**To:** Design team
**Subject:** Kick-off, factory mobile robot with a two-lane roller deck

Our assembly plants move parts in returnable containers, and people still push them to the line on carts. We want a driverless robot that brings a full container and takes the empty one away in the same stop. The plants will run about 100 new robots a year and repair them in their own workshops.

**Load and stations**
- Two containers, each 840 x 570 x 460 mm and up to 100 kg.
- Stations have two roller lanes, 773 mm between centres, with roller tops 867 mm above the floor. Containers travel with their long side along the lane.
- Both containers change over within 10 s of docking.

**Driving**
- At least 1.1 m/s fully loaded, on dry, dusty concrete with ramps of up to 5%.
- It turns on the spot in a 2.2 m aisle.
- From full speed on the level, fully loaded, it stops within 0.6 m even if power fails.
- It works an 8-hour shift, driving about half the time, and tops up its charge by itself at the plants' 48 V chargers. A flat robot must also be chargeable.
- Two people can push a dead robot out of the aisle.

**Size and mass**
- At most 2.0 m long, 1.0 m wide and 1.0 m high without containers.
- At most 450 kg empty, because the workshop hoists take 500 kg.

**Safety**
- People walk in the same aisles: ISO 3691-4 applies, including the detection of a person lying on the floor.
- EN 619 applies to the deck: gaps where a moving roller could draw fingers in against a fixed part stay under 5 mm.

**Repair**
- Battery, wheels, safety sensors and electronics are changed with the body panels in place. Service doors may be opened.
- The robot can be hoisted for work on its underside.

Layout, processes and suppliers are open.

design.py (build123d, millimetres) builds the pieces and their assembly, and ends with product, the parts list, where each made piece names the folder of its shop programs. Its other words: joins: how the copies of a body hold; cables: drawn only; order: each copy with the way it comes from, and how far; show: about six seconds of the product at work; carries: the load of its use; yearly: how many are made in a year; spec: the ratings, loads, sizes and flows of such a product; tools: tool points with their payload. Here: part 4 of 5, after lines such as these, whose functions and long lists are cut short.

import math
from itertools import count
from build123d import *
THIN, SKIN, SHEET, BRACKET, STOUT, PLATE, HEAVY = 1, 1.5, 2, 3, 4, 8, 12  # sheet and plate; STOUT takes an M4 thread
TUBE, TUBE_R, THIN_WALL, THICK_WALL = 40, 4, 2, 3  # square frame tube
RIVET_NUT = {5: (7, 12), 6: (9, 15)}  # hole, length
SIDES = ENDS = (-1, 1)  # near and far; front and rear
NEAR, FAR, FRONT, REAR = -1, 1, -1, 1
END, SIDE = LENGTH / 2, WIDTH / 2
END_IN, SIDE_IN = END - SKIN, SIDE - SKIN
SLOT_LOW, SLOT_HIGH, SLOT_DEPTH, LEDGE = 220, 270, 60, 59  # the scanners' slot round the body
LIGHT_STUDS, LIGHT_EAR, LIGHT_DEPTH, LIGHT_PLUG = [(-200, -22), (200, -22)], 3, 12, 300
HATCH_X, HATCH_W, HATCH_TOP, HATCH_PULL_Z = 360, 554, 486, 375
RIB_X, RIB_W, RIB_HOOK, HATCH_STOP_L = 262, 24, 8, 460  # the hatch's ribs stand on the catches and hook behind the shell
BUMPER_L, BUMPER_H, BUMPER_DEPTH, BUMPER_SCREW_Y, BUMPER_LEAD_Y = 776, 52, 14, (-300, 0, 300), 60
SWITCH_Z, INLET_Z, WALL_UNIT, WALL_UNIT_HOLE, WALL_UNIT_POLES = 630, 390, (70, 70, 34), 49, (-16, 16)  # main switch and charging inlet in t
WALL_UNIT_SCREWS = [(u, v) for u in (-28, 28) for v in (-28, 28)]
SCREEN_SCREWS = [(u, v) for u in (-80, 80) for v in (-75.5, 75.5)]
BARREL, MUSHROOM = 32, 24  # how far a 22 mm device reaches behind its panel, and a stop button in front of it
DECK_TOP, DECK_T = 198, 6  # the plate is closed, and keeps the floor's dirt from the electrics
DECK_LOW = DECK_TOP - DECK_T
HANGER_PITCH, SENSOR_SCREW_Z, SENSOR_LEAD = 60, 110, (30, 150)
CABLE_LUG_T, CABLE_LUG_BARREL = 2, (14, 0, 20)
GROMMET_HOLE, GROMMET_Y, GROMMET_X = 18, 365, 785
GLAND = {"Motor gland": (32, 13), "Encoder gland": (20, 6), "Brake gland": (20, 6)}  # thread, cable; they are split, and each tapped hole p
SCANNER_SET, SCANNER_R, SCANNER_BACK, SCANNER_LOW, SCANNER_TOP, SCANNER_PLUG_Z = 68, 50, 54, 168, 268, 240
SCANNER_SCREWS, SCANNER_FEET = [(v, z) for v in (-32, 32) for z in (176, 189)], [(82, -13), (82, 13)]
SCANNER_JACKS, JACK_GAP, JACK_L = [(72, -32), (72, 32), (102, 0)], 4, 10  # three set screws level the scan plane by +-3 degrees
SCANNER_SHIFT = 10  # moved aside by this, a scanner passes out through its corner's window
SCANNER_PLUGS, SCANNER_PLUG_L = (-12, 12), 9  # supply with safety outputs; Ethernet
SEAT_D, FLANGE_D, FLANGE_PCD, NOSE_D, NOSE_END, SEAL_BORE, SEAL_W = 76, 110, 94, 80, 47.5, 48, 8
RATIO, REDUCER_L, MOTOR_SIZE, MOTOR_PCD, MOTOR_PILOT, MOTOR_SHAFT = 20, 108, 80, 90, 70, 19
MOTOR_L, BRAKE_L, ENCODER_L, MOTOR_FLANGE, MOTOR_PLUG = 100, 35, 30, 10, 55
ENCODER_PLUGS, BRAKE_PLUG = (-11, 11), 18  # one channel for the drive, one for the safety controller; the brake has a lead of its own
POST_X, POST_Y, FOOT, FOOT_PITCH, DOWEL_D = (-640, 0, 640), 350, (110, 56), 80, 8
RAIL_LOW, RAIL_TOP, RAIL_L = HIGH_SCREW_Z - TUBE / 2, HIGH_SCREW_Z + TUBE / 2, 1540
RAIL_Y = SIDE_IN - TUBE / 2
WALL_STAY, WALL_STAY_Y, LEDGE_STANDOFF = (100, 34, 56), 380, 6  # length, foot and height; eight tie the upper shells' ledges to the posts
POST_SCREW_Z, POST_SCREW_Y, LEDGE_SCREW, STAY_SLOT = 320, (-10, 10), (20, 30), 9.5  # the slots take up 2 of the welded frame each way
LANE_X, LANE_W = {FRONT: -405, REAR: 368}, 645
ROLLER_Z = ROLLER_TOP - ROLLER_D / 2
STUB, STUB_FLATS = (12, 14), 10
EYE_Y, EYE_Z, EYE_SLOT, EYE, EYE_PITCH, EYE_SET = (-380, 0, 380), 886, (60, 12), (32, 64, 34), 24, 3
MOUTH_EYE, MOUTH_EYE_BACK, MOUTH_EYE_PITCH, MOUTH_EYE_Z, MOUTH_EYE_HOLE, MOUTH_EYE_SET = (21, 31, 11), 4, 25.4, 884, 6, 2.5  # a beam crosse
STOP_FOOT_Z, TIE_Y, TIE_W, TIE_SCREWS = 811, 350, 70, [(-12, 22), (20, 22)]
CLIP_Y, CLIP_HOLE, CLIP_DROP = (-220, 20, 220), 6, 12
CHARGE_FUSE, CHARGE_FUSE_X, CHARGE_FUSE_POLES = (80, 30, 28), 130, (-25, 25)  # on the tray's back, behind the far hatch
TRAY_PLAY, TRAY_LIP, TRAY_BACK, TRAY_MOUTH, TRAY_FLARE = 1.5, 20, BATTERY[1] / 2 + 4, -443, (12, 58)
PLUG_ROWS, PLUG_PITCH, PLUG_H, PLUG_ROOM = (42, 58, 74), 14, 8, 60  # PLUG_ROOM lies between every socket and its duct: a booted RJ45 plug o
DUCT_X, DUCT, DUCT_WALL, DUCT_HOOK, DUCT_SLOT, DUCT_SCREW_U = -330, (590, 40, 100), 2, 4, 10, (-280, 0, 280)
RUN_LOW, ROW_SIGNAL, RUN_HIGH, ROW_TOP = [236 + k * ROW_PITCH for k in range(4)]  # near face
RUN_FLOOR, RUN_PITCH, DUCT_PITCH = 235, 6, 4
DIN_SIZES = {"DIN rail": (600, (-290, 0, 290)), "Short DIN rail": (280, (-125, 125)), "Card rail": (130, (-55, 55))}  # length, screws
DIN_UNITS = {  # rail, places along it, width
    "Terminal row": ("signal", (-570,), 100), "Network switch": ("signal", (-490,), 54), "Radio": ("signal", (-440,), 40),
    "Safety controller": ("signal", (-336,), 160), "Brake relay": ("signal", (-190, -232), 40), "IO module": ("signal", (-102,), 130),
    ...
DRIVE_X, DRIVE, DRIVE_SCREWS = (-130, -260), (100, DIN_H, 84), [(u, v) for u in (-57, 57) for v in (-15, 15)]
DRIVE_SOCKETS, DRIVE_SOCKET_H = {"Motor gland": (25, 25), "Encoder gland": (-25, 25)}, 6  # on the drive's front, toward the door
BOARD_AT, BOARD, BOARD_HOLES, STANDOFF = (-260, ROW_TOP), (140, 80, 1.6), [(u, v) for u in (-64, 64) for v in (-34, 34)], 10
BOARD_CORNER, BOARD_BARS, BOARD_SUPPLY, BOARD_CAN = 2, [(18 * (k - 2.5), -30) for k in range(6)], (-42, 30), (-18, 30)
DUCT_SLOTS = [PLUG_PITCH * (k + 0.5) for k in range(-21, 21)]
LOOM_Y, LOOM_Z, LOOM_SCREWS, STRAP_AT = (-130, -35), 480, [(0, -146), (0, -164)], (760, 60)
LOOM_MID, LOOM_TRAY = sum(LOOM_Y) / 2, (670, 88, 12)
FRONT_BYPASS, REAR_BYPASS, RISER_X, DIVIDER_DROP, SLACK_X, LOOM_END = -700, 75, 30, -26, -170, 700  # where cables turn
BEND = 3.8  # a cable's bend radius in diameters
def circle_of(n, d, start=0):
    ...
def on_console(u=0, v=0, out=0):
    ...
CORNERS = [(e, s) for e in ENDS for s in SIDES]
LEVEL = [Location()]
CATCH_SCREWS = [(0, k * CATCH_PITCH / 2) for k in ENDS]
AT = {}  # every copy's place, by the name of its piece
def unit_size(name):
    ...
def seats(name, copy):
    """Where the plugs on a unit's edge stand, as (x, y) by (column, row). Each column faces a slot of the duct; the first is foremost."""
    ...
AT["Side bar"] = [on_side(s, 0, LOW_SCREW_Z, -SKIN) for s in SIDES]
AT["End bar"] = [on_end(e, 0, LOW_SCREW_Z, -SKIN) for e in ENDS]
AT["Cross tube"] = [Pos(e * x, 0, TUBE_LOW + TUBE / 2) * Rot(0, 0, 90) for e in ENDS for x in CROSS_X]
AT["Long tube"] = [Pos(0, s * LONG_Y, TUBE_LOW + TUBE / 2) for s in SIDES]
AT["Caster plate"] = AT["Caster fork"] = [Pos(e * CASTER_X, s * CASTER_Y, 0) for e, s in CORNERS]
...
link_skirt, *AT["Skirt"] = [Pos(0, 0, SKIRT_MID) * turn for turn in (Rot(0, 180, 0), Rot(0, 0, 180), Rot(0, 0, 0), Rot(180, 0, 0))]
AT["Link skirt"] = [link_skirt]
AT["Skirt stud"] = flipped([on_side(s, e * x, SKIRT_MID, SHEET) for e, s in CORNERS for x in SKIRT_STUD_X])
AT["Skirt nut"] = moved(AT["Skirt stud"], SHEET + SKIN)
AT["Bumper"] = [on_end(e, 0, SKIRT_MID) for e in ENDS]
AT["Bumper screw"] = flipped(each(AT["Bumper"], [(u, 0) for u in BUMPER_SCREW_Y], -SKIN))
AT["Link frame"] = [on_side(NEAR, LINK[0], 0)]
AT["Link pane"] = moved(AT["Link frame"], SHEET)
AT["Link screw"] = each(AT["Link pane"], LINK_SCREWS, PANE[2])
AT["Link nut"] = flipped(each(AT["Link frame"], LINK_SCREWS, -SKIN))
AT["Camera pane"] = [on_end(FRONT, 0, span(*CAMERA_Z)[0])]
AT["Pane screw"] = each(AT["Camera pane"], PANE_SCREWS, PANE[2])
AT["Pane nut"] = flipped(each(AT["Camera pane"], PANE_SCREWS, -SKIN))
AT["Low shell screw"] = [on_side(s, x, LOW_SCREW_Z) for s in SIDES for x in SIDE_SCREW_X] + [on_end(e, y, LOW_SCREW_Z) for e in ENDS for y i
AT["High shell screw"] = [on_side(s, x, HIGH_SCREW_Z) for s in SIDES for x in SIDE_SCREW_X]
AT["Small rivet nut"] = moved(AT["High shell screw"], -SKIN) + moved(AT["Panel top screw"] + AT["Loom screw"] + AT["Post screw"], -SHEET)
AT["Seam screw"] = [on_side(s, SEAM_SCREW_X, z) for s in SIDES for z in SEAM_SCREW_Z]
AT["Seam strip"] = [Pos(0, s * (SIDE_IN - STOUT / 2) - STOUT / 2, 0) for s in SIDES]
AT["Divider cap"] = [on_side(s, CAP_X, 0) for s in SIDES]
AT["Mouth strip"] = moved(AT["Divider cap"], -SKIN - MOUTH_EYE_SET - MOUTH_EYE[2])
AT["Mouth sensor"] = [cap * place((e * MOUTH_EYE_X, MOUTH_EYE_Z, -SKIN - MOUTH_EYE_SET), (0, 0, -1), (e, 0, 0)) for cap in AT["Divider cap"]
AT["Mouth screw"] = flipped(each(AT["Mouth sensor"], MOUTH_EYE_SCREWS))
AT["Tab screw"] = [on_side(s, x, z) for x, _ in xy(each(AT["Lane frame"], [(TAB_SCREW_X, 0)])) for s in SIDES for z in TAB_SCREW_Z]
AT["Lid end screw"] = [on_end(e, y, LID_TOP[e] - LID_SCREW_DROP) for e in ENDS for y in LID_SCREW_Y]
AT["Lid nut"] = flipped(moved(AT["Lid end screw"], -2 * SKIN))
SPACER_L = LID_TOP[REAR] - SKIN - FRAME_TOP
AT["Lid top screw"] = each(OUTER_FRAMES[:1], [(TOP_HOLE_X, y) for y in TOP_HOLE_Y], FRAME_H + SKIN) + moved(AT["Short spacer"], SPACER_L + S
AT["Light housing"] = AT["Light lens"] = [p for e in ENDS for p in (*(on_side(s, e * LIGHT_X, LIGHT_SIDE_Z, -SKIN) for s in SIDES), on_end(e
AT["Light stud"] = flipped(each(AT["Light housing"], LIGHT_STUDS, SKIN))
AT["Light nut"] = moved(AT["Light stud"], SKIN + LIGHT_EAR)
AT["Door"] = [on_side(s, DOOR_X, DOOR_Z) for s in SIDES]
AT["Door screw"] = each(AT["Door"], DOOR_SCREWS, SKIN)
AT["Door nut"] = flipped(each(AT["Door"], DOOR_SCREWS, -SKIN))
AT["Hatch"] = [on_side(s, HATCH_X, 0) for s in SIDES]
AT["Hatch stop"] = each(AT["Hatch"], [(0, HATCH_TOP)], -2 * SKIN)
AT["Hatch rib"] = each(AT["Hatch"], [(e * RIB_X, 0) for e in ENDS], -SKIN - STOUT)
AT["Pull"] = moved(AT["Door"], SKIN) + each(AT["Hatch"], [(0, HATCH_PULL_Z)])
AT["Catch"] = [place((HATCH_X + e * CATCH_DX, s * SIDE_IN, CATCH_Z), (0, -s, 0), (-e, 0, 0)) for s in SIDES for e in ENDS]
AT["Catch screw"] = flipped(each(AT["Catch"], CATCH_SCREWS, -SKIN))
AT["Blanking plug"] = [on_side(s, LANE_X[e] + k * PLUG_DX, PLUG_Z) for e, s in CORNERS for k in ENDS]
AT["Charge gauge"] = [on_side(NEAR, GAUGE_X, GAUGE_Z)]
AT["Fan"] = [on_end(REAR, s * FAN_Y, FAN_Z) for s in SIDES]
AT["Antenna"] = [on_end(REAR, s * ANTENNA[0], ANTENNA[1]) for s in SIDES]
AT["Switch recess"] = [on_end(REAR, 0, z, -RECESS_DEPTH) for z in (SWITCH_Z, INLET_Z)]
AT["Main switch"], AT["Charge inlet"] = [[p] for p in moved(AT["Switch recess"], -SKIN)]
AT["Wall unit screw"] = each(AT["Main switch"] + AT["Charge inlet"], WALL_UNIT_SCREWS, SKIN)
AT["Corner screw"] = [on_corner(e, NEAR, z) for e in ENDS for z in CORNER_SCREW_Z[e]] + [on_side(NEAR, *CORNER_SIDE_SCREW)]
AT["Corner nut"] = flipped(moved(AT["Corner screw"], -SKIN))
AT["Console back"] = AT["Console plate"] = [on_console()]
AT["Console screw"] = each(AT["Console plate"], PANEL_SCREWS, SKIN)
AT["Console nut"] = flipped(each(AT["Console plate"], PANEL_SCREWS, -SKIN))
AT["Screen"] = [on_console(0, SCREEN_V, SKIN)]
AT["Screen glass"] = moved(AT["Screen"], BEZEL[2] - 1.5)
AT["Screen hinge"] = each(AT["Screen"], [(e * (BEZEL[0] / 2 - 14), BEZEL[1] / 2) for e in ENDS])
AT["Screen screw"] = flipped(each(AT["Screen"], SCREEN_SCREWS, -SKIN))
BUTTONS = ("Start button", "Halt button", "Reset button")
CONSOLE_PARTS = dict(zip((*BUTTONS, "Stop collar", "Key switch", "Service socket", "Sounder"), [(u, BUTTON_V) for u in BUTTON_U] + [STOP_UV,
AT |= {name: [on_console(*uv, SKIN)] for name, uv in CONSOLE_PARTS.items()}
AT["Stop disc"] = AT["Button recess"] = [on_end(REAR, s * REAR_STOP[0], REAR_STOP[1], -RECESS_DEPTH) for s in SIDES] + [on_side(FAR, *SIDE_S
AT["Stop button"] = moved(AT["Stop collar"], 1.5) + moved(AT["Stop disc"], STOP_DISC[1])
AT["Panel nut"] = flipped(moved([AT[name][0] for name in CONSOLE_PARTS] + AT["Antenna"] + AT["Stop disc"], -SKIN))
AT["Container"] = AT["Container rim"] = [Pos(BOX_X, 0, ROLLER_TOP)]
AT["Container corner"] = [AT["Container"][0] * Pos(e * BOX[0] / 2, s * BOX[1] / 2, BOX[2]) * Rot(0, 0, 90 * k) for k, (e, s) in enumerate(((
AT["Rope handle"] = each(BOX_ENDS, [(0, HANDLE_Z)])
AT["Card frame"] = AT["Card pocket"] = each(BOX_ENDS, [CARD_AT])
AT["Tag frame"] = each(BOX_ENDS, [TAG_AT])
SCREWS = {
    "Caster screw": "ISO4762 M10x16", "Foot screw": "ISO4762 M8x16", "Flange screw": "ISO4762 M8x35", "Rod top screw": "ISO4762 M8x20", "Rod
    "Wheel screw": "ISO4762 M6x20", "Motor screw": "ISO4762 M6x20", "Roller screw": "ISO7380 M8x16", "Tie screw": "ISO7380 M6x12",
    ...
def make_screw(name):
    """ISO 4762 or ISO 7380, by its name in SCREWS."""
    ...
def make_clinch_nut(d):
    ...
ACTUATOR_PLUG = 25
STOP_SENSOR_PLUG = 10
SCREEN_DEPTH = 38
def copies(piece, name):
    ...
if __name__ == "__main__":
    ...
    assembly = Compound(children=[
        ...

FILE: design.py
        *copies(make_clinch_nut(4), "Filler nut"),  # Filler nut
        *copies(make_screw("Caster screw"), "Caster screw"),  # Caster screw
        *copies(make_screw("Foot screw"), "Foot screw"),  # Foot screw
        *copies(make_screw("Flange screw"), "Flange screw"),  # Flange screw
        *copies(make_screw("Rod top screw"), "Rod top screw"),  # Rod top screw
        *copies(make_screw("Rod end screw"), "Rod end screw"),  # Rod end screw
        *copies(make_screw("Wheel screw"), "Wheel screw"),  # Wheel screw
        *copies(make_screw("Motor screw"), "Motor screw"),  # Motor screw
        *copies(make_screw("Keeper screw"), "Keeper screw"),  # Keeper screw
        *copies(make_screw("Roller screw"), "Roller screw"),  # Roller screw
        *copies(make_screw("Contact screw"), "Contact screw"),  # Contact screw
        *copies(make_screw("Bracket screw"), "Bracket screw"),  # Bracket screw
        *copies(make_screw("Tray screw"), "Tray screw"),  # Tray screw
        *copies(make_screw("Panel foot screw"), "Panel foot screw"),  # Panel foot screw
        *copies(make_screw("Lane screw"), "Lane screw"),  # Lane screw
        *copies(make_screw("Tie screw"), "Tie screw"),  # Tie screw
        *copies(make_screw("Pan screw"), "Pan screw"),  # Pan screw
        *copies(make_screw("Hanger screw"), "Hanger screw"),  # Hanger screw
        *copies(make_screw("Scanner screw"), "Scanner screw"),  # Scanner screw
        *copies(make_screw("Gyro screw"), "Gyro screw"),  # Gyro screw
        *copies(make_screw("Strap screw"), "Strap screw"),  # Strap screw
        *copies(make_screw("Loom screw"), "Loom screw"),  # Loom screw
        *copies(make_screw("Battery screw"), "Battery screw"),  # Battery screw
        *copies(make_screw("Stop screw"), "Stop screw"),  # Stop screw
        *copies(make_screw("Waist screw"), "Waist screw"),  # Waist screw
        *copies(make_screw("Panel top screw"), "Panel top screw"),  # Panel top screw
        *copies(make_screw("Bumper screw"), "Bumper screw"),  # Bumper screw
        *copies(make_screw("Low shell screw"), "Low shell screw"),  # Low shell screw
        *copies(make_screw("High shell screw"), "High shell screw"),  # High shell screw
        *copies(make_screw("Seam screw"), "Seam screw"),  # Seam screw
        *copies(make_screw("Sensor screw"), "Sensor screw"),  # Sensor screw
        *copies(make_screw("Tab screw"), "Tab screw"),  # Tab screw
        *copies(make_screw("Lid end screw"), "Lid end screw"),  # Lid end screw
        *copies(make_screw("Lid top screw"), "Lid top screw"),  # Lid top screw
        *copies(make_screw("Catch screw"), "Catch screw"),  # Catch screw
        *copies(make_screw("DIN rail screw"), "DIN rail screw"),  # DIN rail screw
        *copies(make_screw("Unit screw"), "Unit screw"),  # Unit screw
        *copies(make_screw("Link screw"), "Link screw"),  # Link screw
        *copies(make_screw("Door screw"), "Door screw"),  # Door screw
        *copies(make_screw("Console screw"), "Console screw"),  # Console screw
        *copies(make_screw("Block screw"), "Block screw"),  # Block screw
        *copies(make_screw("Actuator screw"), "Actuator screw"),  # Actuator screw
        *copies(make_screw("Lane sensor screw"), "Lane sensor screw"),  # Lane sensor screw
        *copies(make_screw("Board screw"), "Board screw"),  # Board screw
        *copies(make_screw("Screen screw"), "Screen screw"),  # Screen screw
        *copies(make_screw("Lug screw"), "Lug screw"),  # Lug screw
        *copies(make_screw("Terminal screw"), "Terminal screw"),  # Terminal screw
        *copies(make_screw("Out-stop screw"), "Out-stop screw"),  # Out-stop screw
        *copies(make_screw("Coupler screw"), "Coupler screw"),  # Coupler screw
        *copies(make_screw("Brace screw"), "Brace screw"),  # Brace screw
        *copies(make_screw("Duct screw"), "Duct screw"),  # Duct screw
        *copies(make_screw("Loom tray screw"), "Loom tray screw"),  # Loom tray screw
        *copies(make_screw("Wall unit screw"), "Wall unit screw"),  # Wall unit screw
        *copies(make_screw("Pane screw"), "Pane screw"),  # Pane screw
        *copies(make_screw("Corner screw"), "Corner screw"),  # Corner screw
        *copies(make_screw("Rim screw"), "Rim screw"),  # Rim screw
        *copies(make_screw("Post screw"), "Post screw"),  # Post screw
        *copies(make_screw("Ledge screw"), "Ledge screw"),  # Ledge screw
        *copies(make_screw("Filler screw"), "Filler screw"),  # Filler screw
        *copies(make_screw("Stop sensor screw"), "Stop sensor screw"),  # Stop sensor screw
        *copies(make_screw("Mouth screw"), "Mouth screw"),  # Mouth screw
    ])


# ================================================================ wiring
RED, BLACK, GREY, ORANGE, GREEN, YELLOW = (f"{colour} rubber" for colour in ("red", "black", "grey", "orange", "green", "yellow"))
HAND = {NEAR: "near", FAR: "far"}
FREE_SEATS, LAYER = {}, count()


def socket(frame, at=(0, 0, 0), out=(0, 0, -1), body="frame"):
    """Where a cable ends, and the way that it leaves."""
    point = (frame * Pos(*at)).position
    return body, point, (frame * Pos(Vector(at) + Vector(out))).position - point


def plug(name, up=1, copy=0, seat=None):
    """A plug on the upper or lower edge of a unit on the electrical plate: seat (column, row), or the next free one."""
    free = FREE_SEATS.setdefault((name, copy, up), seats(name, copy))
    x, y = free.pop(seat or next(iter(free)))
    return "frame", Vector(x, y, AT[name][copy].position.Z + up * (unit_size(name)[1] / 2 + PLUG_H)), Vector(0, 0, up)


def run(d, end):
    """Into the duct that this plug faces. Thin cables take its layers in turn; the thickest lie furthest in."""
    _, point, way = end
    height = min((p.position.Z for p in AT["Duct"] if p.position.Y * point.Y > 0), key=lambda z: abs(z - point.Z))
    return "z", height + DUCT_PITCH * (next(LAYER) % 5 - 2 if d < 6 else 3 * way.Z * (d > 7))


def in_tray(layer):
    return "z", LOOM_Z + 7 + RUN_PITCH * layer


def rearward():
    """From the upper signal duct down into the loom tray."""
    return ("x", -RISER_X), ("x", 2 * RISER_X), in_tray(next(LAYER) % 2)


def cable(d, finish, start, end, *moves):
    """Laid square: each move goes along one axis, to the value given, or else into line with the far socket."""
    radius = BEND * d
    points, goal = [start[1]], end[1] + end[2] * (1.1 * radius)
    for move in moves:
        axis, value = (move, None) if isinstance(move, str) else move
        to, k = list(points[-1]), "xyz".index(axis)
        to[k] = list(goal)[k] if value is None else value
        if (Vector(to) - points[-1]).length > 0.1:
            points.append(Vector(to))
    points.append(end[1])
    while short := [k for k in range(1, len(points) - 2) if (points[k + 1] - points[k]).length < 2 * radius and len(points) > 4]:
        del points[short[0] + (short[0] == 1)]  # a jog too short for two bends is run on a slant
    through = [(points[0], start[2])]
    for a, b, c in zip(points, points[1:], points[2:]):
        before, after = (b - a).normalized(), (c - b).normalized()
        if (angle := math.radians(before.get_angle(after))) > 0.05:
            lead = radius * math.tan(angle / 2) if angle > 1 else radius / 2
            through += [(b - before * lead, before), (b + after * lead, after)]
    through.append((points[-1], -end[2]))
    fixed = sum(p.Z > DECK_LOW for p, _ in through) + 2  # a cable to a swing arm flexes in the span after its first bend under the chassis plate
    bodies = [start[0]] * fixed + [end[0]] * len(through)
    return {"d": d, "finish": finish, "through": [[body, [round(v, 2) for v in p], [round(v, 4) for v in way]] for body, (p, way) in zip(bodies, through)]}


def ducted(d, finish, start, end, *moves):
    return cable(d, finish, start, end, run(d, start), *moves)


def patch(d, finish, start, end):
    """Between two units on one face of the plate."""
    return ducted(d, finish, start, end, "x", "y")


def crossing(d, finish, start, end):
    """From one face of the plate round its front edge to the other."""
    return ducted(d, finish, start, end, ("x", FRONT_BYPASS - RUN_PITCH * (next(LAYER) % 4)), "y", run(d, end), "x")


def to_panel(d, finish, start, frame, depth=BARREL, u=0):
    """To a device in the console, an end wall or a side."""
    return ducted(d, finish, start, socket(frame, (u, 0, -depth)), *(rearward() if frame.position.X > LOOM_END else ()), "x", "y", "z")


def to_underside(d, finish, start, end, *first):
    """Down through the nearest grommet."""
    hole = min(AT["Grommet"], key=lambda p: math.dist(tuple(p.position)[:2], tuple(end[1])[:2])).position
    return ducted(d, finish, start, end, *first, ("x", hole.X), ("y", hole.Y), "z")


def to_divider(d, finish, start, end):
    return ducted(d, finish, start, end, ("x", DIVIDER_DROP), ("z", ROLLER_Z), "y", "z")


def from_board(finish, at, row, end, *moves):
    """From the light board down through the nearest slot of the duct."""
    start = socket(AT["Light board"][0], (*at, BOARD[2]), (0, 0, 1))
    slot = DUCT_X + min(DUCT_SLOTS, key=lambda u: abs(DUCT_X + u - start[1].X))
    return cable(4, finish, start, end, ("y", -PLUG_ROWS[row]), ("z", RUN_HIGH + DUCT[1] / 2 + PLUG_ROOM / 2), ("x", slot), run(4, start), *moves)


def coupler_pole(u):
    return socket(AT["Battery coupler"][0], (u, 0, 24), (0, 0, 1))


def wall_pole(name, k):
    return socket(AT[name][0], (WALL_UNIT_POLES[k], 0, -WALL_UNIT[2] - 12))


def along_floor(layer):
    """Through the floor clips, past the battery tray to the near side."""
    return ("x", REAR_BYPASS), ("z", RUN_FLOOR + 7 * layer), ("y", -GROMMET_Y)


def power_cables():
    """48 V."""
    behind, riser = ("y", TRAY_BACK + 70), lambda layer: (("x", RISER_X + 5 * layer), in_tray(layer))
    lug = lambda k: socket(AT["Cable lug"][k], CABLE_LUG_BARREL, (0, 0, 1))
    out = [cable(9, RED, coupler_pole(-18), wall_pole("Main switch", 1), behind, in_tray(2), ("y", 20 - LOOM_MID), ("x", LOOM_END + 60), "z", "y"),
           ducted(9, RED, plug("Breaker", 1, 0, (3, 2)), wall_pole("Main switch", 0), *riser(0), ("x", LOOM_END + 30), "z", "y"),
           ducted(9, BLACK, plug("Minus bar", 1, 0, (0, 2)), coupler_pole(18), *riser(2), "x", behind, "z"),
           patch(9, RED, plug("Breaker", -1, 0, (3, 2)), plug("Plus bar", -1, 0, (2, 2))),
           patch(9, RED, plug("Plus bar", -1, 0, (0, 1)), plug("Contactor", -1, 0, (0, 1))),
           patch(9, RED, plug("Contactor", 1, 0, (3, 2)), plug("Contactor", 1, 1, (2, 2)))]
    out += [patch(4, RED, plug("Contactor", up, 1, (0, 0)), plug("Precharge relay", up, 0, (1, 0))) for up in (1, -1)]
    for k in (0, 1):
        out.append(patch(7, RED, plug("Contactor", -1, 1, (2, k)), plug("Servo drive", 1, k, (0, k))))
        out.append(patch(7, BLACK, plug("Minus bar", -1, 0, (3 - 3 * k, 2)), plug("Servo drive", 1, k, (5, 2))))
    out += [patch(7, RED, plug("Plus bar", 1, 0, (0, 1)), plug("Contactor", 1, 2, (1, 1))),
            to_underside(7, RED, plug("Contactor", -1, 2, (1, 2)), lug(1), *along_floor(0)),
            to_underside(7, BLACK, plug("Minus bar", -1, 0, (2, 1)), lug(0), *along_floor(-1))]
    fuse = lambda k: socket(AT["Charge fuse"][0], (CHARGE_FUSE_POLES[k], 0, CHARGE_FUSE[2] + 6), (0, 0, 1))
    out += [cable(7, RED, coupler_pole(-28), fuse(1), behind, "x"), cable(7, RED, fuse(0), wall_pole("Charge inlet", 0), behind, ("x", LOOM_END + 40), "z", "y"),
            ducted(7, BLACK, plug("Minus bar", 1, 0, (2, 1)), wall_pole("Charge inlet", 1), *riser(1), ("x", LOOM_END + 30), "z", "y")]
    return out + [patch(7, RED, plug("Plus bar", 1, 0, (1, 0)), plug("Fuse holder")),
                  patch(5, RED, plug("Fuse holder", -1), plug("Converter", -1, 0, (4, 0))),
                  patch(5, BLACK, plug("Minus bar", -1, 0, (0, 0)), plug("Converter", -1, 0, (4, 1)))]


def motor_cables():
    """From the drives' fronts, or out of the lower signal duct, down through the glands; then past the pivots' line, where the swing arms move least."""
    out = []

    def lead(gland, copy, colour, start, end, slack):
        hole = AT[gland][copy].position
        first = [] if start[2].Y else [("z", RUN_LOW + 2 * DUCT_PITCH)]
        out.append(cable(GLAND[gland][1], colour, start, end, *first, ("y", hole.Y), "z", ("x", max(hole.X, SLACK_X + slack)), "y"))

    for k, s in enumerate(SIDES):
        motor = lambda name, *at: socket(AT[name][k], (MOTOR_PLUG, *at), (1, 0, 0), f"{HAND[s]} arm")
        drive = lambda gland: socket(AT["Servo drive"][k], (*DRIVE_SOCKETS[gland], DRIVE[2] + DRIVE_SOCKET_H), (0, 0, 1))
        near = lambda gland: plug(NEAR_LEADS[gland][0], -1, NEAR_LEADS[gland][1], (k, 2))
        lower, upper = [motor("Motor encoder", s * v, -ENCODER_L / 2) for v in ENCODER_PLUGS]
        lead("Motor gland", k, ORANGE, drive("Motor gland"), motor("Motor stator", 0, 18 - MOTOR_L), 0)
        lead("Encoder gland", k, GREEN, drive("Encoder gland"), upper, 0)
        lead("Encoder gland", 2 + k, GREEN, near("Encoder gland"), lower, 0)
        lead("Brake gland", k, GREY, near("Brake gland"), motor("Motor brake", BRAKE_PLUG, -BRAKE_L / 2), 40)
    return out


def supply_cables():
    """24 V: the steady rail, the deck's switched rail, and the brakes' rail through both brake relays."""
    out = [crossing(5, colour, plug("Converter"), plug("Terminal row")) for colour in (RED, BLACK)]
    out += [patch(5, GREY, plug("Terminal row", -1), plug(name, -1)) for name in ("Network switch", "Radio", "Safety controller", "IO module")]
    out += [crossing(4, GREY, plug("Terminal row", -1), plug(name, 1, k)) for name, k in (("Servo drive", 0), ("Servo drive", 1), ("Brake unit", 0))]
    out += [patch(5, GREY, plug("Terminal row"), plug("Computer", -1, 0, (3, 2))), from_board(GREY, BOARD_SUPPLY, 2, plug("Terminal row"), "x", "y")]
    out += [to_panel(4, GREY, plug("Terminal row"), AT["Screen"][0] * Pos(30, -40, 0), SCREEN_DEPTH)] + [to_panel(4, GREY, plug("Terminal row"), p, 48) for p in AT["Fan"]]
    out += [patch(5, RED, plug("Converter", -1, 0, (4, 2)), plug("Deck contactor", 1, 0, (0, 2))),
            patch(5, RED, plug("Deck contactor", 1, 0, (1, 1)), plug("Deck contactor", 1, 1, (2, 1))),
            patch(5, RED, plug("Deck contactor", 1, 1, (0, 2)), plug("Fuse block", 1, 0, (0, 2))),
            patch(5, BLACK, plug("Converter", -1, 0, (3, 1)), plug("Fuse block", 1, 0, (1, 1)))]
    out += [crossing(5, GREY, plug("Fuse block"), plug(name, -1, k)) for name, k in (("Roller card", 0), ("Roller card", 1), ("Stop driver", 0))]
    out += [crossing(5, GREY, plug("Brake unit"), end) for end in (plug("Brake relay", 1, 0, (0, 0)), plug("Safety controller", -1))]
    return out + [patch(5, GREY, plug("Brake relay", 1, 0, (1, 2)), plug("Brake relay", 1, 1, (1, 2))), to_panel(4, GREY, plug("Brake unit"), AT["Key switch"][0], u=-4)]


def scanner_cables(colour, unit, v):
    front, rear = [socket(p, (SCANNER_BACK + SCANNER_PLUG_L, v, SCANNER_PLUG_Z), (1, 0, 0)) for p in AT["Scanner body"]]
    return [ducted(6, colour, plug(unit, -1), front, "x", "z", "y"), ducted(6, colour, plug(unit), rear, *rearward(), "x", "y", "z")]


def safety_cables():
    top, bottom = lambda: plug("Safety controller"), lambda: plug("Safety controller", -1)
    front, rear = [socket(p, (-BUMPER_LEAD_Y, 0, -6)) for p in AT["Bumper"]]
    out = [crossing(4, YELLOW, top(), plug(name, 1, k)) for name, k in (("Contactor", 0), ("Contactor", 1), ("Contactor", 2), ("Precharge relay", 0))]
    out += [crossing(4, YELLOW, bottom(), plug(name, 1, k)) for name in ("Deck contactor", "Servo drive") for k in (0, 1)]
    out += [patch(4, YELLOW, bottom(), plug("Brake relay", -1, k, (0, 0))) for k in (0, 1)]
    out += [to_panel(5, YELLOW, top(), p) for p in AT["Stop button"]] + [to_panel(4, GREY, top(), AT[name][0]) for name in BUTTONS]
    out += [to_panel(4, GREY, top(), AT["Key switch"][0], u=4)] + [to_panel(4, GREY, top(), AT[name][0], WALL_UNIT[2]) for name in ("Charge inlet", "Main switch")]
    out += [ducted(3, YELLOW, top(), socket(p, (0, -STOP_SENSOR_PLUG / 2, -STOUT - CLIP_DROP), (0, -1, 0)), "x", ("y", LOOM_Y[0]), "z") for p in AT["Stop sensor"]]
    out += [to_divider(3, YELLOW, top(), socket(p, (-MOUTH_EYE_BACK, 0, MOUTH_EYE[2] / 2), (-1, 0, 0))) for p in AT["Mouth sensor"]]
    out += scanner_cables(YELLOW, "Safety controller", SCANNER_PLUGS[0]) + [to_underside(4, YELLOW, bottom(), front), to_underside(4, YELLOW, top(), rear, *rearward())]
    for p in AT["Catch"]:
        way = (*rearward(), ("x", LOOM_END), "y", "x") if p.position.X > HATCH_X else ("x", "y")
        out.append(ducted(3, YELLOW, top(), socket(p, (0, 0, 8), (0, 0, 1)), *way, "z"))
    return out

def signal_cables():
    """Network, CAN, sensors and lights."""
    sensor = lambda name: socket(AT[name][0], (*SENSOR_LEAD, -8))
    out = [patch(5, GREEN, plug("Network switch"), end) for end in (plug("Radio"), plug("Safety controller"), plug("IO module"), plug("Computer", -1, 0, (10, 0)))]
    out += scanner_cables(GREEN, "Network switch", SCANNER_PLUGS[1]) + [to_underside(5, BLACK, plug("Network switch", -1), sensor("Camera"))]
    out += [to_panel(6, GREEN, plug("Network switch"), AT["Screen"][0] * Pos(0, -40, 0), SCREEN_DEPTH), to_panel(5, GREEN, plug("Network switch"), AT["Service socket"][0])]
    out += [to_panel(4, BLACK, plug("Radio"), p) for p in AT["Antenna"]]
    out += [crossing(4, GREEN, plug("Computer", -1), plug("Servo drive", 1, 1)), patch(4, GREEN, plug("Servo drive", 1, 1), plug("Servo drive", 1, 0)),
            ducted(4, GREEN, plug("Computer", -1, 0, (13, 1)), coupler_pole(0), "x", ("y", TRAY_BACK + 55), "z"),
            from_board(GREEN, BOARD_CAN, 2, plug("Computer", -1, 0, (13, 2)), "x", "y")]
    out += [to_underside(5, BLACK, plug("IO module", -1), sensor(name)) for name in ("Code reader", "Data link")]
    out += [to_underside(5, BLACK, plug("IO module", -1), sensor("Dock sensor"), *along_floor(1)),
            ducted(4, BLACK, plug("IO module", -1), socket(AT["Gyro"][0], (0, 0, 24), (0, 0, 1)), "x", "y"),
            ducted(4, GREY, plug("IO module"), socket(AT["Charge gauge"][0], (0, 0, -10)), *rearward(), "x", ("y", TUBE - RAIL_Y), "z"),
            to_panel(4, GREY, plug("IO module"), AT["Sounder"][0])]
    for k, (frame, at) in enumerate(zip(AT["Light housing"], BOARD_BARS)):
        end = min((socket(frame, (e * LIGHT_PLUG, 0, -LIGHT_DEPTH - 6)) for e in ENDS), key=lambda s: (round(abs(s[1].X)), s[1].Y))
        way = (("x", REAR_BYPASS), "y", "x") if end[1].Y > SIDE - SLOT_DEPTH else (*rearward(), "x", "y") if end[1].X > LOOM_END else ("x", "y")
        out.append(from_board(GREY, at, k % 2, end, *way, "z"))
    return out


def deck_cables():
    out = [patch(4, GREY, plug("IO module"), plug(name, -1, k)) for name, k in (("Roller card", 1), ("Roller card", 0), ("Stop driver", 0))]
    out += [to_divider(6, BLACK, plug("Roller card", -1, k), socket(p, (0, 0, LANE_W / 2 + STUB[1]), (0, 0, 1))) for k, p in enumerate(AT["Roller motor"])]
    out += [to_divider(3, BLACK, plug("IO module"), socket(p, (EYE[0] + EYE_SET, 0, EYE[2] - 8), (1, 0, 0))) for p in AT["Lane sensor"]]
    for p, (_, s) in zip(AT["Actuator case"], CORNERS):  # up to the lane pan, and along it through the clips
        out.append(ducted(4, BLACK, plug("Stop driver", -1), socket(p, (0, -ACTUATOR_PLUG, CLIP_DROP), (0, -1, 0)), "x", ("y", LOOM_Y[0] + 5 * s), "z"))
    return out


# ================================================================ the product
WHITE, DARK, ZINC, STEEL = "#e9edf5 paint", "#24272b paint", "zinc steel", "steel"
S235, DC01 = "mild steel S235", "steel DC01"
MADE = [
    (S235, DARK, ("Chassis plate", "Side bar", "End bar", "Cross tube", "Long tube", "Caster pad", "Hanger", "Charge hanger", "Scanner bracket",
                  "Swing arm", "Pivot boss", "Spring seat", "Foot", "Post", "Beam", "Rail", "Stop backer", "Lifting lug", "Battery tray", "Tray bearer")),
    (S235, WHITE, ("Arch plate", "Seam strip", "Hatch rib", "Mouth strip")),
    (S235, "blackened steel", ("Pivot lug",)),
    (S235, ZINC, ("Keeper", "Lane frame", "Lane tie", "Divider brace")),
    (DC01, WHITE, ("Short waist", "Long waist", "End waist", "Lower front shell", "Lower rear shell", "Upper front shell", "Upper rear shell", "Hatch stop", "Link frame",
                   "Button recess", "Switch recess", "Door", "Hatch", "Console back", "Console plate", "Front lid", "Rear lid", "Divider cover", "Divider cap")),
    (DC01, "#c2431a paint", ("Skirt", "Link skirt")),
    ("galvanised steel DX51D", ZINC, ("Electrical plate", "Loom hanger", "Loom tray", "Lane pan", "Wall stay", "Left filler", "Right filler")),
    ("stainless steel 304", "stainless steel", ("Stop plate",)),
    ("steel C45", "blackened steel", ("Bearing housing", "Axle", "Spring rod", "Inner spacer", "Outer spacer")),
    ("alloy steel 42CrMo4", STEEL, ("Pivot pin",)),
    ("hardened shaft steel", STEEL, ("Guide rod",)),
    ("spring steel", "blackened steel", ("Spring",)),
    ("phosphor bronze", "bronze", ("Pivot bush",)),
    ("brass C360", "brass", ("Charge contact",)),
    ("aluminium 6061-T6", "aluminium", ("Wheel hub",)),
    ("phenolic laminate", "black plastic", ("Charge block",)),
    ("acrylic", "clear", ("Camera pane", "Link pane")),
    ("HDPE", "black plastic", ("Lane guide",)),
    ("rubber NR", "black rubber", ("Stop ring",)),
    ("FR4", "green plastic", ("Light board",)),
]


def thread(d, a, b, male=False, pitch=None):
    return {"male": male, "d": d, "pitch": pitch or {3: 0.5, 4: 0.7, 5: 0.8, 6: 1, 8: 1.25, 12: 1.75}[d], "from": list(a), "to": list(b)}


def tapped(d, points, a, b):
    return [thread(d, (u, v, a), (u, v, b)) for u, v in points]


def bought(name, **parts):
    """The pieces of one bought unit, each as (material, finish, grams[, threads])."""
    return {piece.replace("_", " "): {"bought": name, **dict(zip(("material", "finish", "grams", "threads"), facts))} for piece, facts in parts.items()}


ALU, PC, BLACK_PC, GREY_PC = "aluminium 6061-T6", "PC", "#1b1d20 plastic", "#b9bdc2 plastic"
BARREL_THREAD = [thread(22, (0, 0, 0), (0, 0, -14), True, 1.5)]
BOUGHT = {
    **bought("brushless servo motor 48 V 750 W 3000 rpm, with spring-applied brake 24 V 2.5 Nm and a safety encoder with two outputs",
             Motor_stator=(ALU, "black paint", 1900), Motor_rotor=(STEEL, STEEL, 800), Motor_brake=(STEEL, "blackened steel", 600), Motor_encoder=(PC, BLACK_PC, 150)),
    **bought("planetary reducer size 80, two stages, 20:1", Reducer_input=(STEEL, STEEL, 450), Reducer_output=(STEEL, STEEL, 700),
             Reducer_housing=(STEEL, "aluminium", 2000, tapped(8, circle_of(6, FLANGE_PCD), 0, -14) + tapped(6, circle_of(4, MOTOR_PCD, 45), -REDUCER_L, 14 - REDUCER_L))),
    **bought("ball bearing 6008-2RS 40x68x15", Bearing_inner_ring=(STEEL, STEEL, 65), Bearing_outer_ring=(STEEL, STEEL, 125)),
    **bought("press-on polyurethane tyre 160 x 50, 92 Shore A, on a steel band of bore 110", Tyre=("TPU", "#3c4a48 plastic", 520), Tyre_band=(STEEL, STEEL, 550)),
    **bought("parallel key DIN 6885 A 6x6x28", Key=(STEEL, STEEL, 8)),
    **bought("shaft seal 48x68x8 NBR", Lip_seal=("rubber NBR", "black rubber", 22)),
    **bought("circlip DIN 472 68x2.5", Bore_circlip=("spring steel", "blackened steel", 18)),
    **bought("circlip DIN 471 40x1.75", Shaft_circlip=("spring steel", "blackened steel", 6)),
    **bought("snap ring DIN 5417 SP110", Rim_circlip=("spring steel", "blackened steel", 33)),
    **bought("grease nipple DIN 71412 A M6", Grease_nipple=(STEEL, ZINC, 3, [thread(6, (0, 0, 0), (0, 0, -5.5), True)])),
    **{name: bought(f"blind rivet nut M{d}, knurled, flush head", part=(STEEL, ZINC, d - 3, tapped(d, [(0, 0)], -4, -RIVET_NUT[d][1])))["part"] for name, d in (("Small rivet nut", 5), ("Large rivet nut", 6))},
    **bought("push-mount cable clip", Cable_clip=("PA6", BLACK_PC, 1)),
    **bought("push-mount loom clip for a bundle of 24", Floor_clip=("PA6", BLACK_PC, 7)),
    **{name: bought(f"split cable gland M{d}x1.5 for leads with plugs", part=("PA6", GREY_PC, d / 2, [thread(d, (0, 0, 0), (0, 0, -DECK_T - 2), True, 1.5)]))["part"] for name, (d, _) in GLAND.items()},
    **bought("angled crimp cable lug 10 mm2 M6, tinned", Cable_lug=("copper", "aluminium", 8)),
    **bought("conical spring washer DIN 6796 M6", Terminal_washer=("spring steel", ZINC, 1.5)),
    **bought("push-in plug for a 27 bore", Hub_cap=("TPE", "#596066 plastic", 3)),
    **bought("large washer ISO 7093 M8", Rod_washer=(STEEL, ZINC, 6)),
    **bought("large washer ISO 7093 M6", Contact_washer=("brass C260", "brass", 3)),
    **bought("twin-wheel swivel castor 100 mm, polyurethane, 300 kg", Caster_plate=(STEEL, ZINC, 1050), Caster_fork=(STEEL, ZINC, 1150), Caster_wheels=("TPU", "#3c4a48 plastic", 1000)),
    **bought("conveyor roller 50 x 1.5 with a ribbed PJ head of 43, M8 axle", Roller_tube=(STEEL, "#8d949a paint", 1200),
             Roller_axle=(STEEL, STEEL, 350, [thread(8, (0, 0, e * LANE_W / 2), (0, 0, e * (LANE_W / 2 - 18))) for e in ENDS])),
    **bought("motor roller 50 mm 24 V 50 W, geared, with brake and a ribbed PJ head of 43, 0.2 m/s", Motor_roller_tube=(STEEL, "#8d949a paint", 1200),
             Roller_motor=(STEEL, STEEL, 1400, [thread(12, (0, 0, e * LANE_W / 2), (0, 0, e * (LANE_W / 2 + STUB[1])), True) for e in ENDS])),
    **bought("elastic ribbed belt 3 PJ 336, for unit loads to 300 kg", Belt=("rubber EPDM", "#2c3033 plastic", 8)),
    **bought("snap-in finger guard for ribbed belts, roller pitch 100", Finger_guard=("PP", BLACK_PC, 25)),
    **bought("flanged plain linear bushing 10 x 55, aluminium with a polymer liner", Linear_bushing=(ALU, "aluminium", 42)),
    **bought("linear actuator 24 V 10 W, stroke 30, 60 N, with limit switches; its self-locking lead screw holds 600 N", Actuator_case=(ALU, "aluminium", 260),
             Actuator_rod=(STEEL, STEEL, 40, tapped(5, [(0, 0)], RAIL_TOP - STOP_FOOT_Z, RAIL_TOP - STOP_FOOT_Z + 12))),
    **bought("diffuse photo sensor 24 V", Lane_sensor=(PC, BLACK_PC, 60)),
    **bought("inductive safety sensor 24 V, two outputs, range 4 on stainless steel", Stop_sensor=(PC, "#e6c21c plastic", 45)),
    **bought("laser distance sensor 24 V, one lens, set to the lane's width", Mouth_sensor=(PC, BLACK_PC, 20)),
    **bought("safety laser scanner 270 deg 24 V 6 W", Scanner_hood=(PC, "#0b0d0c plastic", 200), Scanner_display=(PC, "#3f7fc4 plastic", 10),
             Scanner_body=(ALU, "#c9ced6 paint", 1000, [thread(5, (SCANNER_BACK, v, z), (SCANNER_BACK - 10, v, z)) for v, z in SCANNER_SCREWS])),
    **bought("code reader 24 V 3 W", Code_reader=(ALU, "black paint", 200)),
    **bought("optical data link 24 V 2 W", Data_link=(PC, "#2b3533 plastic", 180)),
    **bought("depth camera, power over Ethernet 4 W", Camera=(ALU, "#566577 paint", 350)),
    **bought("infrared docking sensor 24 V 1 W", Dock_sensor=(PC, BLACK_PC, 120)),
    **bought("gyroscope 24 V 1 W", Gyro=(ALU, "aluminium", 90)),
    **bought("antistatic strap 25 x 3, conductive rubber", Earthing_strap=("rubber CR", "black rubber", 22)),
    **bought("safety edge 52 x 14 on an aluminium rail, 24 V", Bumper=(ALU, "#272d30 paint", 650, tapped(5, [(u, 0) for u in BUMPER_SCREW_Y], 0, 9))),
    **bought("RGB LED light bar 24 V 6 W", Light_housing=(ALU, "aluminium", 280), Light_lens=(PC, "#c4fff0 plastic", 40)),
    **bought("snap-in flush pull 120 x 66", Pull=("ABS", "#7d8886 plastic", 45)),
    **bought("door magnet 40 N in a steel case, with a reed contact 24 V", Catch=(STEEL, "blackened steel", 70, tapped(4, CATCH_SCREWS, 0, 8))),
    **bought("snap-in filter fan 120 mm 24 V 3 W", Fan=("ABS", GREY_PC, 320)),
    **bought("snap-in bar-graph battery gauge 24 V", Charge_gauge=(PC, "#2f9f96 plastic", 15)),
    **bought("snap-in blanking plug 12", Blanking_plug=("PA6", BLACK_PC, 1)),
    **bought("snap-in blanking plug 22", Access_plug=("PA6", BLACK_PC, 2)),
    **bought("grommet 18 x 6", Grommet=("rubber EPDM", "black rubber", 3)),
    **bought("low-profile WLAN antenna, M22", Antenna=("ABS", BLACK_PC, 60, BARREL_THREAD)),
    **bought("emergency stop button 22 mm, two break contacts 24 V", Stop_button=(PC, "#c0281e plastic", 60, BARREL_THREAD)),
    **bought("yellow disc 70 for an emergency stop button", Stop_disc=(PC, "#e6c21c plastic", 6)),
    **bought("collar for an emergency stop button", Stop_collar=(PC, "#4a4548 plastic", 12)),
    **bought("lit push button 22 mm 24 V, white", Start_button=(PC, "#f4ffff plastic", 30, BARREL_THREAD)),
    **bought("lit push button 22 mm 24 V, red", Halt_button=(PC, "#7c1f35 plastic", 30, BARREL_THREAD)),
    **bought("lit push button 22 mm 24 V, blue", Reset_button=(PC, "#55c8f0 plastic", 30, BARREL_THREAD)),
    **bought("key switch 22 mm 24 V, run and brake release, three contacts", Key_switch=("zinc", "#3d4448 paint", 60, BARREL_THREAD)),
    **bought("main switch 48 V 100 A, lockable, with an auxiliary contact", Main_switch=(PC, "#c0281e plastic", 220, tapped(4, WALL_UNIT_SCREWS, 0, -10))),
    **bought("charging socket 48 V 50 A, finger-safe, with pilot contact and cap", Charge_inlet=(PC, BLACK_PC, 200, tapped(4, WALL_UNIT_SCREWS, 0, -10))),
    **bought("RJ45 panel socket 22 mm with cap", Service_socket=(PC, BLACK_PC, 30, BARREL_THREAD)),
    **bought("panel sounder 22 mm 24 V", Sounder=(PC, GREY_PC, 25, BARREL_THREAD)),
    **bought("panel nut M22x1.5", Panel_nut=("PA6", BLACK_PC, 3, [thread(22, (0, 0, 0), (0, 0, 5), False, 1.5)])),
    **bought("touch screen 7 inch 24 V 8 W", Screen=("ABS", "#1f272e plastic", 650, tapped(3, SCREEN_SCREWS, 0, 7.2)), Screen_glass=("glass", "#7f9596 plastic", 40), Screen_hinge=("ABS", GREY_PC, 5)),
    **bought("LiFePO4 battery 48 V 60 Ah, 19 inch 4 U, with protection, thermistor, 100 A fuse and rear socket", Battery=(STEEL, "#30507c paint", 30000)),
    **bought("floating battery connector 48 V 125 A with CAN contacts", Battery_coupler=("PA6", BLACK_PC, 110)),
    **bought("covered fuse holder with a bolt-down fuse 58 V 60 A", Charge_fuse=("PA6", BLACK_PC, 80)),
    **bought("DIN rail 35 x 7.5, 600 long", DIN_rail=(STEEL, ZINC, 190)),
    **bought("DIN rail 35 x 7.5, 280 long", Short_DIN_rail=(STEEL, ZINC, 90)),
    **bought("DIN rail 35 x 7.5, 130 long", Card_rail=(STEEL, ZINC, 42)),
    **bought("slotted cable duct 40 x 100, 590 long", Duct=("PVC", GREY_PC, 210)),
    **bought("fanless industrial computer 24 V 35 W", Computer=(ALU, "#33373c paint", 2200)),
    **bought("servo drive 48 V 25 A, 60 A peak, with CAN and safe torque off", Servo_drive=(ALU, "#33373c paint", 950)),
    **bought("terminal row 24 V 20 A, 16 ways, each with a fuse", Terminal_row=("PA6", GREY_PC, 250)),
    **bought("Ethernet switch 12 ports, power over Ethernet, 24 V 10 W", Network_switch=(ALU, "#3d6ea8 paint", 400)),
    **bought("WLAN radio 24 V 5 W", Radio=(ALU, "#2f6f5e paint", 350)),
    **bought("safety controller 24 V 10 W, with two encoder inputs and two supply inputs", Safety_controller=(PC, "#e6c21c plastic", 700)),
    **bought("Ethernet input and output module 24 V 4 W", IO_module=(PC, GREY_PC, 450)),
    **bought("motor roller driver 24 V 5 A", Roller_card=(PC, BLACK_PC, 150)),
    **bought("actuator driver 24 V, 4 channels of 1 A", Stop_driver=(PC, BLACK_PC, 150)),
    **bought("buffer unit 24 V 3 A for the brake release, with charger, battery and remote start", Brake_unit=(PC, GREY_PC, 1200)),
    **bought("safety relay with force-guided contacts, two make and one break, 24 V 5 A, coil 24 V", Brake_relay=("PA6", "#e6c21c plastic", 150)),
    **bought("DC converter 48 V to 24 V 480 W", Converter=(ALU, "aluminium", 1300)),
    **bought("fuse block 24 V, 4 ways", Fuse_block=("PA6", BLACK_PC, 250)),
    **bought("DC contactor 48 V 100 A with mirror contact, coil 24 V", Contactor=("PA6", "#4d5257 plastic", 450)),
    **bought("DC contactor 24 V 25 A with mirror contact, coil 24 V", Deck_contactor=("PA6", "#4d5257 plastic", 300)),
    **bought("precharge relay 48 V with a resistor of 22 ohm, coil 24 V", Precharge_relay=("PA6", GREY_PC, 150)),
    **bought("DC circuit breaker 48 V 63 A", Breaker=("PA6", "#e4e4df plastic", 380)),
    **bought("fuse holder with a 20 A fuse, 48 V", Fuse_holder=("PA6", "#e4e4df plastic", 90)),
    **bought("distribution block 125 A", Minus_bar=("PA6", "#2d56a6 plastic", 250)),
    **bought("distribution block 125 A, red", Plus_bar=("PA6", "#c0281e plastic", 200)),
    **bought(f"hexagon spacer M4 x {SPACER_L:g}, male and female", Short_spacer=(STEEL, ZINC, 5, [thread(4, (0, 0, 0), (0, 0, -6), True), thread(4, (0, 0, SPACER_L), (0, 0, SPACER_L - 9))])),
    **bought("returnable container of twin-wall PP, 840 x 570 x 460", Container=("PP", "#8494a2 plastic", 3000), Container_rim=("PP", "#8c9ca9 plastic", 700), Container_corner=("PP", "#94a4b2 plastic", 50),
             Rope_handle=("PP", "#3d464e plastic", 25), Card_frame=("PP", "#4a5560 plastic", 10), Card_pocket=("PP", "#d5dcf0 plastic", 25), Tag_frame=("PP", "#56626e plastic", 4)),
    **{name: {"bought": size} for name, size in {
        **SCREWS, "Guide screw": "TAPPING 3.5x9.5", "Dowel": "ISO2338 8x16", "Motor seal": "ORING 70x2", "Standoff": "STANDOFF M3x10", "Roller nut": "ISO4035 M12",
        "Jack screw": f"ISO4026 M6x{JACK_L}", "Block washer": "ISO7089 M4", "Lug washer": "ISO7089 M10", **dict.fromkeys(("Tie nut", "Battery nut"), "CLINCH M6"),
        **dict.fromkeys(("Skirt stud", "Light stud"), "STUD M4x10"), **dict.fromkeys(("Skirt nut", "Light nut"), "ISO10511 M4"),
        "Ledge standoff": f"STANDOFF M5x{LEDGE_STANDOFF}",
        **dict.fromkeys(("Plate nut", "Link nut", "Lid nut", "Door nut", "Console nut", "Loom nut", "Pane nut", "Corner nut", "Coupler nut", "Filler nut"), "CLINCH M4")}.items()},
}
CONTAINER = ("Container", "Container rim", "Container corner", "Rope handle", "Card frame", "Card pocket", "Tag frame")
for name in CONTAINER:
    BOUGHT[name]["prop"] = True
for name in ("Bore circlip", "Shaft circlip", "Rim circlip"):
    BOUGHT[name]["flexible"] = True

for name in ("Skirt stud", "Light stud"):
    BOUGHT[name]["finish"] = "#c2431a paint" if name == "Skirt stud" else WHITE
for name in SCREWS:
    BOUGHT[name]["finish"] = "blackened steel" if name == "Catch screw" else ZINC


def pick(*names, x=0, y=0):
    """The copies of these pieces; x or y keeps those of one end or side."""
    return [f"{name}-{k + 1}" for name in names for k, p in enumerate(AT.get(name, LEVEL)) if p.position.X * x >= 0 and p.position.Y * y >= 0]


def where(copy):
    name, _, k = copy.rpartition("-")
    return AT.get(name, LEVEL)[int(k) - 1]


def joined(how, these, *others):
    """Each of these copies with the nearest copy of the other pieces."""
    return [[a, min(pick(*others), key=lambda b: (where(a).position - where(b).position).length), how] for a in these]


def put(names, way=None, travel=60):
    """Steps for these copies; each comes from its own +z (-z if way is -1), unless a way is given."""
    steps = {}
    for name in names:
        axis = way if isinstance(way, tuple) else tuple(round(v * (way or 1), 4) + 0 for v in where(name).z_axis.direction)
        steps.setdefault(axis, []).append(name)
    return [{"put": some, "from": list(axis), "travel": travel} for axis, some in steps.items()]


def in_turn(*names, way=None, travel=60, x=0, y=0):
    return [step for name in names for step in put(pick(name, x=x, y=y), way, travel)]


def aside(name, steps, way, travel):
    return [{"group": name, "steps": steps}, {"put": ["@" + name], "from": list(way), "travel": travel}]


UP, DOWN = (0, 0, 1), (0, 0, -1)
SHELL = {(level, e): f"{level} {end} shell" for level in ("Lower", "Upper") for e, end in ((FRONT, "front"), (REAR, "rear"))}
LID = {FRONT: "Front lid", REAR: "Rear lid"}
SKIRT = dict(zip(CORNERS, pick("Link skirt", "Skirt")))
FILLER = {(e, s): pick("Right filler" if e == s else "Left filler", x=e)[0] for e, s in CORNERS}
MOTOR, REDUCER = ("Motor stator", "Motor rotor", "Motor brake", "Motor encoder"), ("Reducer housing", "Reducer input", "Reducer output")


def drive_steps(s):
    out, inward, k = (0, s, 0), (0, -s, 0), 1 + (s == FAR)
    bearing = lambda n: put([f"Bearing {ring} ring-{2 * k - 2 + n}" for ring in ("inner", "outer")], out, 80)
    hub = in_turn("Bearing housing", y=s) + bearing(1) + in_turn("Outer spacer", "Inner spacer", y=s) + bearing(2) + in_turn("Bore circlip", "Lip seal", y=s)
    hub += in_turn("Axle", travel=90, y=s) + in_turn("Shaft circlip", "Hub cap", y=s)
    output_key, motor_key = pick("Key", y=s)
    gear = put(pick(*REDUCER, y=s)) + put([output_key]) + in_turn("Motor seal", y=s)
    gear += aside(f"{HAND[s]} motor", put(pick(*MOTOR, y=s)) + put([motor_key]), inward, 60) + in_turn("Motor screw", travel=180, y=s)
    wheel = in_turn("Wheel hub", y=s) + put(pick("Tyre band", "Tyre", y=s), inward, 80) + in_turn("Rim circlip", y=s)
    steps = in_turn("Swing arm", y=s) + in_turn("Pivot boss", travel=120, y=s) + in_turn("Spring seat", "Pivot bush", "Grease nipple", y=s)
    steps += aside(f"{HAND[s]} hub", hub, out, 60) + aside(f"{HAND[s]} gear motor", gear, inward, 80) + in_turn("Flange screw", travel=100, y=s)
    steps += aside(f"{HAND[s]} wheel", wheel, out, 80) + in_turn("Wheel screw", y=s)
    steps += in_turn("Pivot pin", travel=180, y=s) + in_turn("Pivot lug", y=s) + in_turn("Keeper", way=UP, travel=20, y=s) + in_turn("Keeper screw", y=s)
    return aside(f"{HAND[s]} drive", steps, DOWN, 180)


def lane_steps(e):
    inner, outer = pick("Lane frame", x=e)
    mine = lambda *names, **how: in_turn(*names, x=e, **how)
    ties, pans = pick("Tie screw", x=e), pick("Pan screw", x=e)
    steps = put([inner], UP) + mine("Lane tie", "Lane pan", travel=100) + mine("Tie nut") + put(ties[:4]) + put(pans[:2])
    steps += mine("Cable clip", "Linear bushing") + put(pick("Actuator case", "Actuator rod", x=e), travel=70) + mine("Actuator screw", travel=140) + mine("Stop sensor", "Stop sensor screw")
    steps += mine("Guide rod", "Stop plate", "Stop screw", travel=130) + mine("Finger guard")
    steps += put(pick("Roller tube", "Roller axle", "Motor roller tube", "Roller motor", x=e), (e, 0, 0), 700)
    steps += [{"put": pick("Belt", x=e), "in_place": "threaded"}]  # over the rollers' free ends
    steps += put([outer], (e, 0, 0)) + put(ties[4:]) + put(pans[2:]) + mine("Roller screw", "Roller nut", "Lane sensor", "Lane sensor screw", "Short spacer")
    for s in SIDES:
        steps += aside(f"filler {e} {s}", put([FILLER[e, s]]) + mine("Filler nut", y=s), (0, s, 0), 60)
    return aside(f"lane {e}", steps + mine("Filler screw"), UP, 200)


def lower_steps(e):
    steps = in_turn(SHELL["Lower", e]) + in_turn("Link nut", "Pane nut", "Camera pane", "Pane screw", x=e)
    for s in SIDES:
        skirt = put([SKIRT[e, s]]) + in_turn("Skirt stud", way=-1, x=e, y=s)
        steps += aside(f"skirt {e} {s}", skirt, (0, s, 0), 60)
    steps += in_turn("Skirt nut", "Bumper", "Bumper screw", x=e)
    return aside(SHELL["Lower", e], steps, (e, 0, 0), 900)


def upper_steps(e):
    steps = in_turn(SHELL["Upper", e]) + in_turn("Button recess", "Switch recess", "Ledge standoff", way=-1, x=e) + in_turn("Corner nut", "Corner screw", x=e)
    if e == FRONT:
        steps += in_turn("Door nut") + put(pick("Console back"), (1, 0, 0), 120) + in_turn("Console nut")
        steps += [step for s in SIDES for step in put(pick("Seam strip", y=s), (0, -s, 0))]
    else:
        steps += in_turn("Hatch stop", way=-1)
    steps += in_turn("Light stud", way=-1, x=e) + put(pick("Light housing", "Light lens", x=e), -1) + in_turn("Light nut", x=e)
    if e == REAR:
        steps += in_turn("Catch", "Catch screw", "Fan", "Antenna", "Stop disc", "Stop button", "Panel nut", x=e) + in_turn("Main switch", "Charge inlet", way=-1) + in_turn("Wall unit screw")
    return aside(SHELL["Upper", e], steps, (e, 0, 0), 920)


def stay_steps():
    """Through the door and hatch openings; the rearmost pair from above, before the lid goes on."""
    steps, screws = [], iter(pick("Post screw"))
    for stay, ledge_screw, ((x, e), s) in zip(pick("Wall stay"), pick("Ledge screw"), STAY_PLACES):
        way = [[e * 90, -s * 80, 0], [0, 0, 600]] if x == POST_X[-1] else [[e * 130, 0, 0], [0, s * 200, 0]]
        steps += [{"put": [stay], "path": [[e * 10, 0, 80], *way]}, {"put": [ledge_screw], "path": [[0, 0, 80], *way]},
                  {"put": [next(screws) for _ in POST_SCREW_Y], "path": [[e * 20, 0, 0], [0, 0, 60], *way]}]
    return steps


def scanner_steps(e):
    frame = where(*pick("Scanner body", x=e))
    steps = put(pick("Scanner body", "Scanner hood", "Scanner display", x=e)) + put(pick("Scanner bracket", x=e), tuple(frame.x_axis.direction)) + in_turn("Scanner screw", "Jack screw", x=e)
    return [{"group": f"scanner {e}", "steps": steps}, {"put": [f"@scanner {e}"], "path": [list(frame.y_axis.direction * -SCANNER_SHIFT), list(frame.x_axis.direction * -200)]}]


def hatch_steps(s):
    """Its ribs are pushed up behind the shell, then it swings shut."""
    hook = {"at": [HATCH_X, s * (SIDE_IN - STOUT), HATCH_TOP - 1], "axis": [s, 0, 0], "angle": 6}
    return [{"group": f"{HAND[s]} hatch", "steps": in_turn("Hatch", y=s) + in_turn("Hatch rib", way=-1, y=s)},
            {"put": [f"@{HAND[s]} hatch"], "turn": hook, "path": [[0, 0, -RIB_HOOK - 3], [0, s * 100, 0]]}]


def order():
    steps = in_turn("Chassis plate") + in_turn("Cross tube", "Long tube", "Caster pad", way=DOWN, travel=150) + in_turn("Side bar", "End bar", way=UP)
    steps += in_turn("Dowel", "Grommet", "Access plug", "Floor clip") + in_turn("Spring rod", way=DOWN) + in_turn("Rod top screw") + put(pick("Stop ring")[:4], travel=90) + in_turn("Spring", way=DOWN, travel=170)
    for s in SIDES:
        steps += drive_steps(s)
    steps += in_turn("Lug washer", "Lug screw") + put(pick("Stop ring")[4:]) + in_turn("Rod washer", "Rod end screw")
    steps += put(pick("Caster plate", "Caster fork", "Caster wheels"), DOWN, 150) + in_turn("Caster screw", travel=150) + in_turn("Earthing strap", way=DOWN, travel=200) + in_turn("Strap screw")
    block = in_turn("Charge block", "Charge contact", "Contact washer", "Contact screw", "Cable lug", "Terminal washer", "Terminal screw")
    steps += in_turn("Hanger", "Charge hanger", "Arch plate", travel=100) + in_turn("Hanger screw", travel=180) + in_turn("Code reader", "Data link", "Camera", "Dock sensor", "Sensor screw")
    steps += aside("charging block", block, (0, NEAR, 0), 60) + in_turn("Block washer", "Block screw") + in_turn("Short waist", "Long waist", "End waist", "Waist screw", "Gyro", "Gyro screw", travel=90)
    panel = in_turn("Electrical plate") + in_turn("Standoff", way=-1) + in_turn("Plate nut", *DIN_SIZES, "DIN rail screw")
    steps += aside("electrical plate", panel, UP, 120) + in_turn("Panel foot screw", travel=560)
    steps += in_turn("Computer", "Servo drive", "Unit screw", "Light board", "Board screw", *DIN_UNITS, "Duct", "Duct screw", travel=110) + in_turn(*GLAND)
    tray = in_turn("Battery tray") + in_turn("Tray bearer", way=DOWN) + in_turn("Battery nut", "Coupler nut", "Out-stop screw", "Battery coupler", "Charge fuse", "Coupler screw")
    steps += aside("tray", tray, UP, 100) + in_turn("Tray screw", travel=100)
    frame = put(pick("Beam")[:1], UP) + in_turn("Rail", way=UP) + put(pick("Beam")[1:], UP) + in_turn("Post", "Foot", way=DOWN)
    frame += in_turn("Stop backer", way=UP) + in_turn("Lifting lug", "Small rivet nut", "Large rivet nut")
    steps += aside("upper frame", frame, UP, 600) + in_turn("Foot screw") + [{"put": pick("Panel top screw"), "path": [[0, 0, -15], [0, -110, 0]]}]
    steps += in_turn("Loom hanger", way=DOWN, travel=15) + in_turn("Loom screw")
    for s in SIDES:
        steps += aside(f"{HAND[s]} loom tray", in_turn("Loom tray", "Loom nut", y=s), UP, 40)
    steps += in_turn("Loom tray screw") + lane_steps(FRONT) + lane_steps(REAR) + in_turn("Lane screw", "Divider brace", "Brace screw", travel=100)
    steps += lower_steps(FRONT) + lower_steps(REAR) + in_turn("Low shell screw", "Rim screw", "Link frame", "Link pane", "Link screw")
    steps += scanner_steps(FRONT) + scanner_steps(REAR) + in_turn("Bracket screw", travel=200)
    steps += upper_steps(FRONT) + upper_steps(REAR) + in_turn("High shell screw", "Seam screw", "Blanking plug", "Charge gauge")
    steps += stay_steps()
    console = in_turn("Console plate") + put(pick("Screen", "Screen glass", "Screen hinge")) + in_turn("Screen screw", *CONSOLE_PARTS) + in_turn("Stop button", "Panel nut", x=FRONT)
    steps += aside("console", console, tuple(on_console().z_axis.direction), 100) + in_turn("Console screw")
    steps += aside("front lid", in_turn("Front lid") + in_turn("Lid nut", x=FRONT) + in_turn("Lane guide", way=(1, 0, 0)) + in_turn("Guide screw"), UP, 100)
    steps += aside("rear lid", in_turn("Rear lid") + in_turn("Lid nut", x=REAR), UP, 100)
    steps += aside("divider cover", in_turn("Divider cover") + in_turn("Mouth strip", way=DOWN), UP, 70)
    steps += in_turn("Mouth sensor", way=-1) + in_turn("Mouth screw", "Divider cap", travel=70)
    steps += in_turn("Lid top screw", "Lid end screw", "Tab screw", travel=70)
    steps += [{"put": pick("Battery"), "path": [[0, -235, 0], [0, 0, 7], [0, -420, 0]]}] + in_turn("Battery screw", travel=300)  # lifted over the out-stops, then slid home
    steps += hatch_steps(NEAR) + hatch_steps(FAR) + in_turn("Door", "Door screw", "Pull", travel=80)
    return steps + put(pick(*CONTAINER), UP, 100)
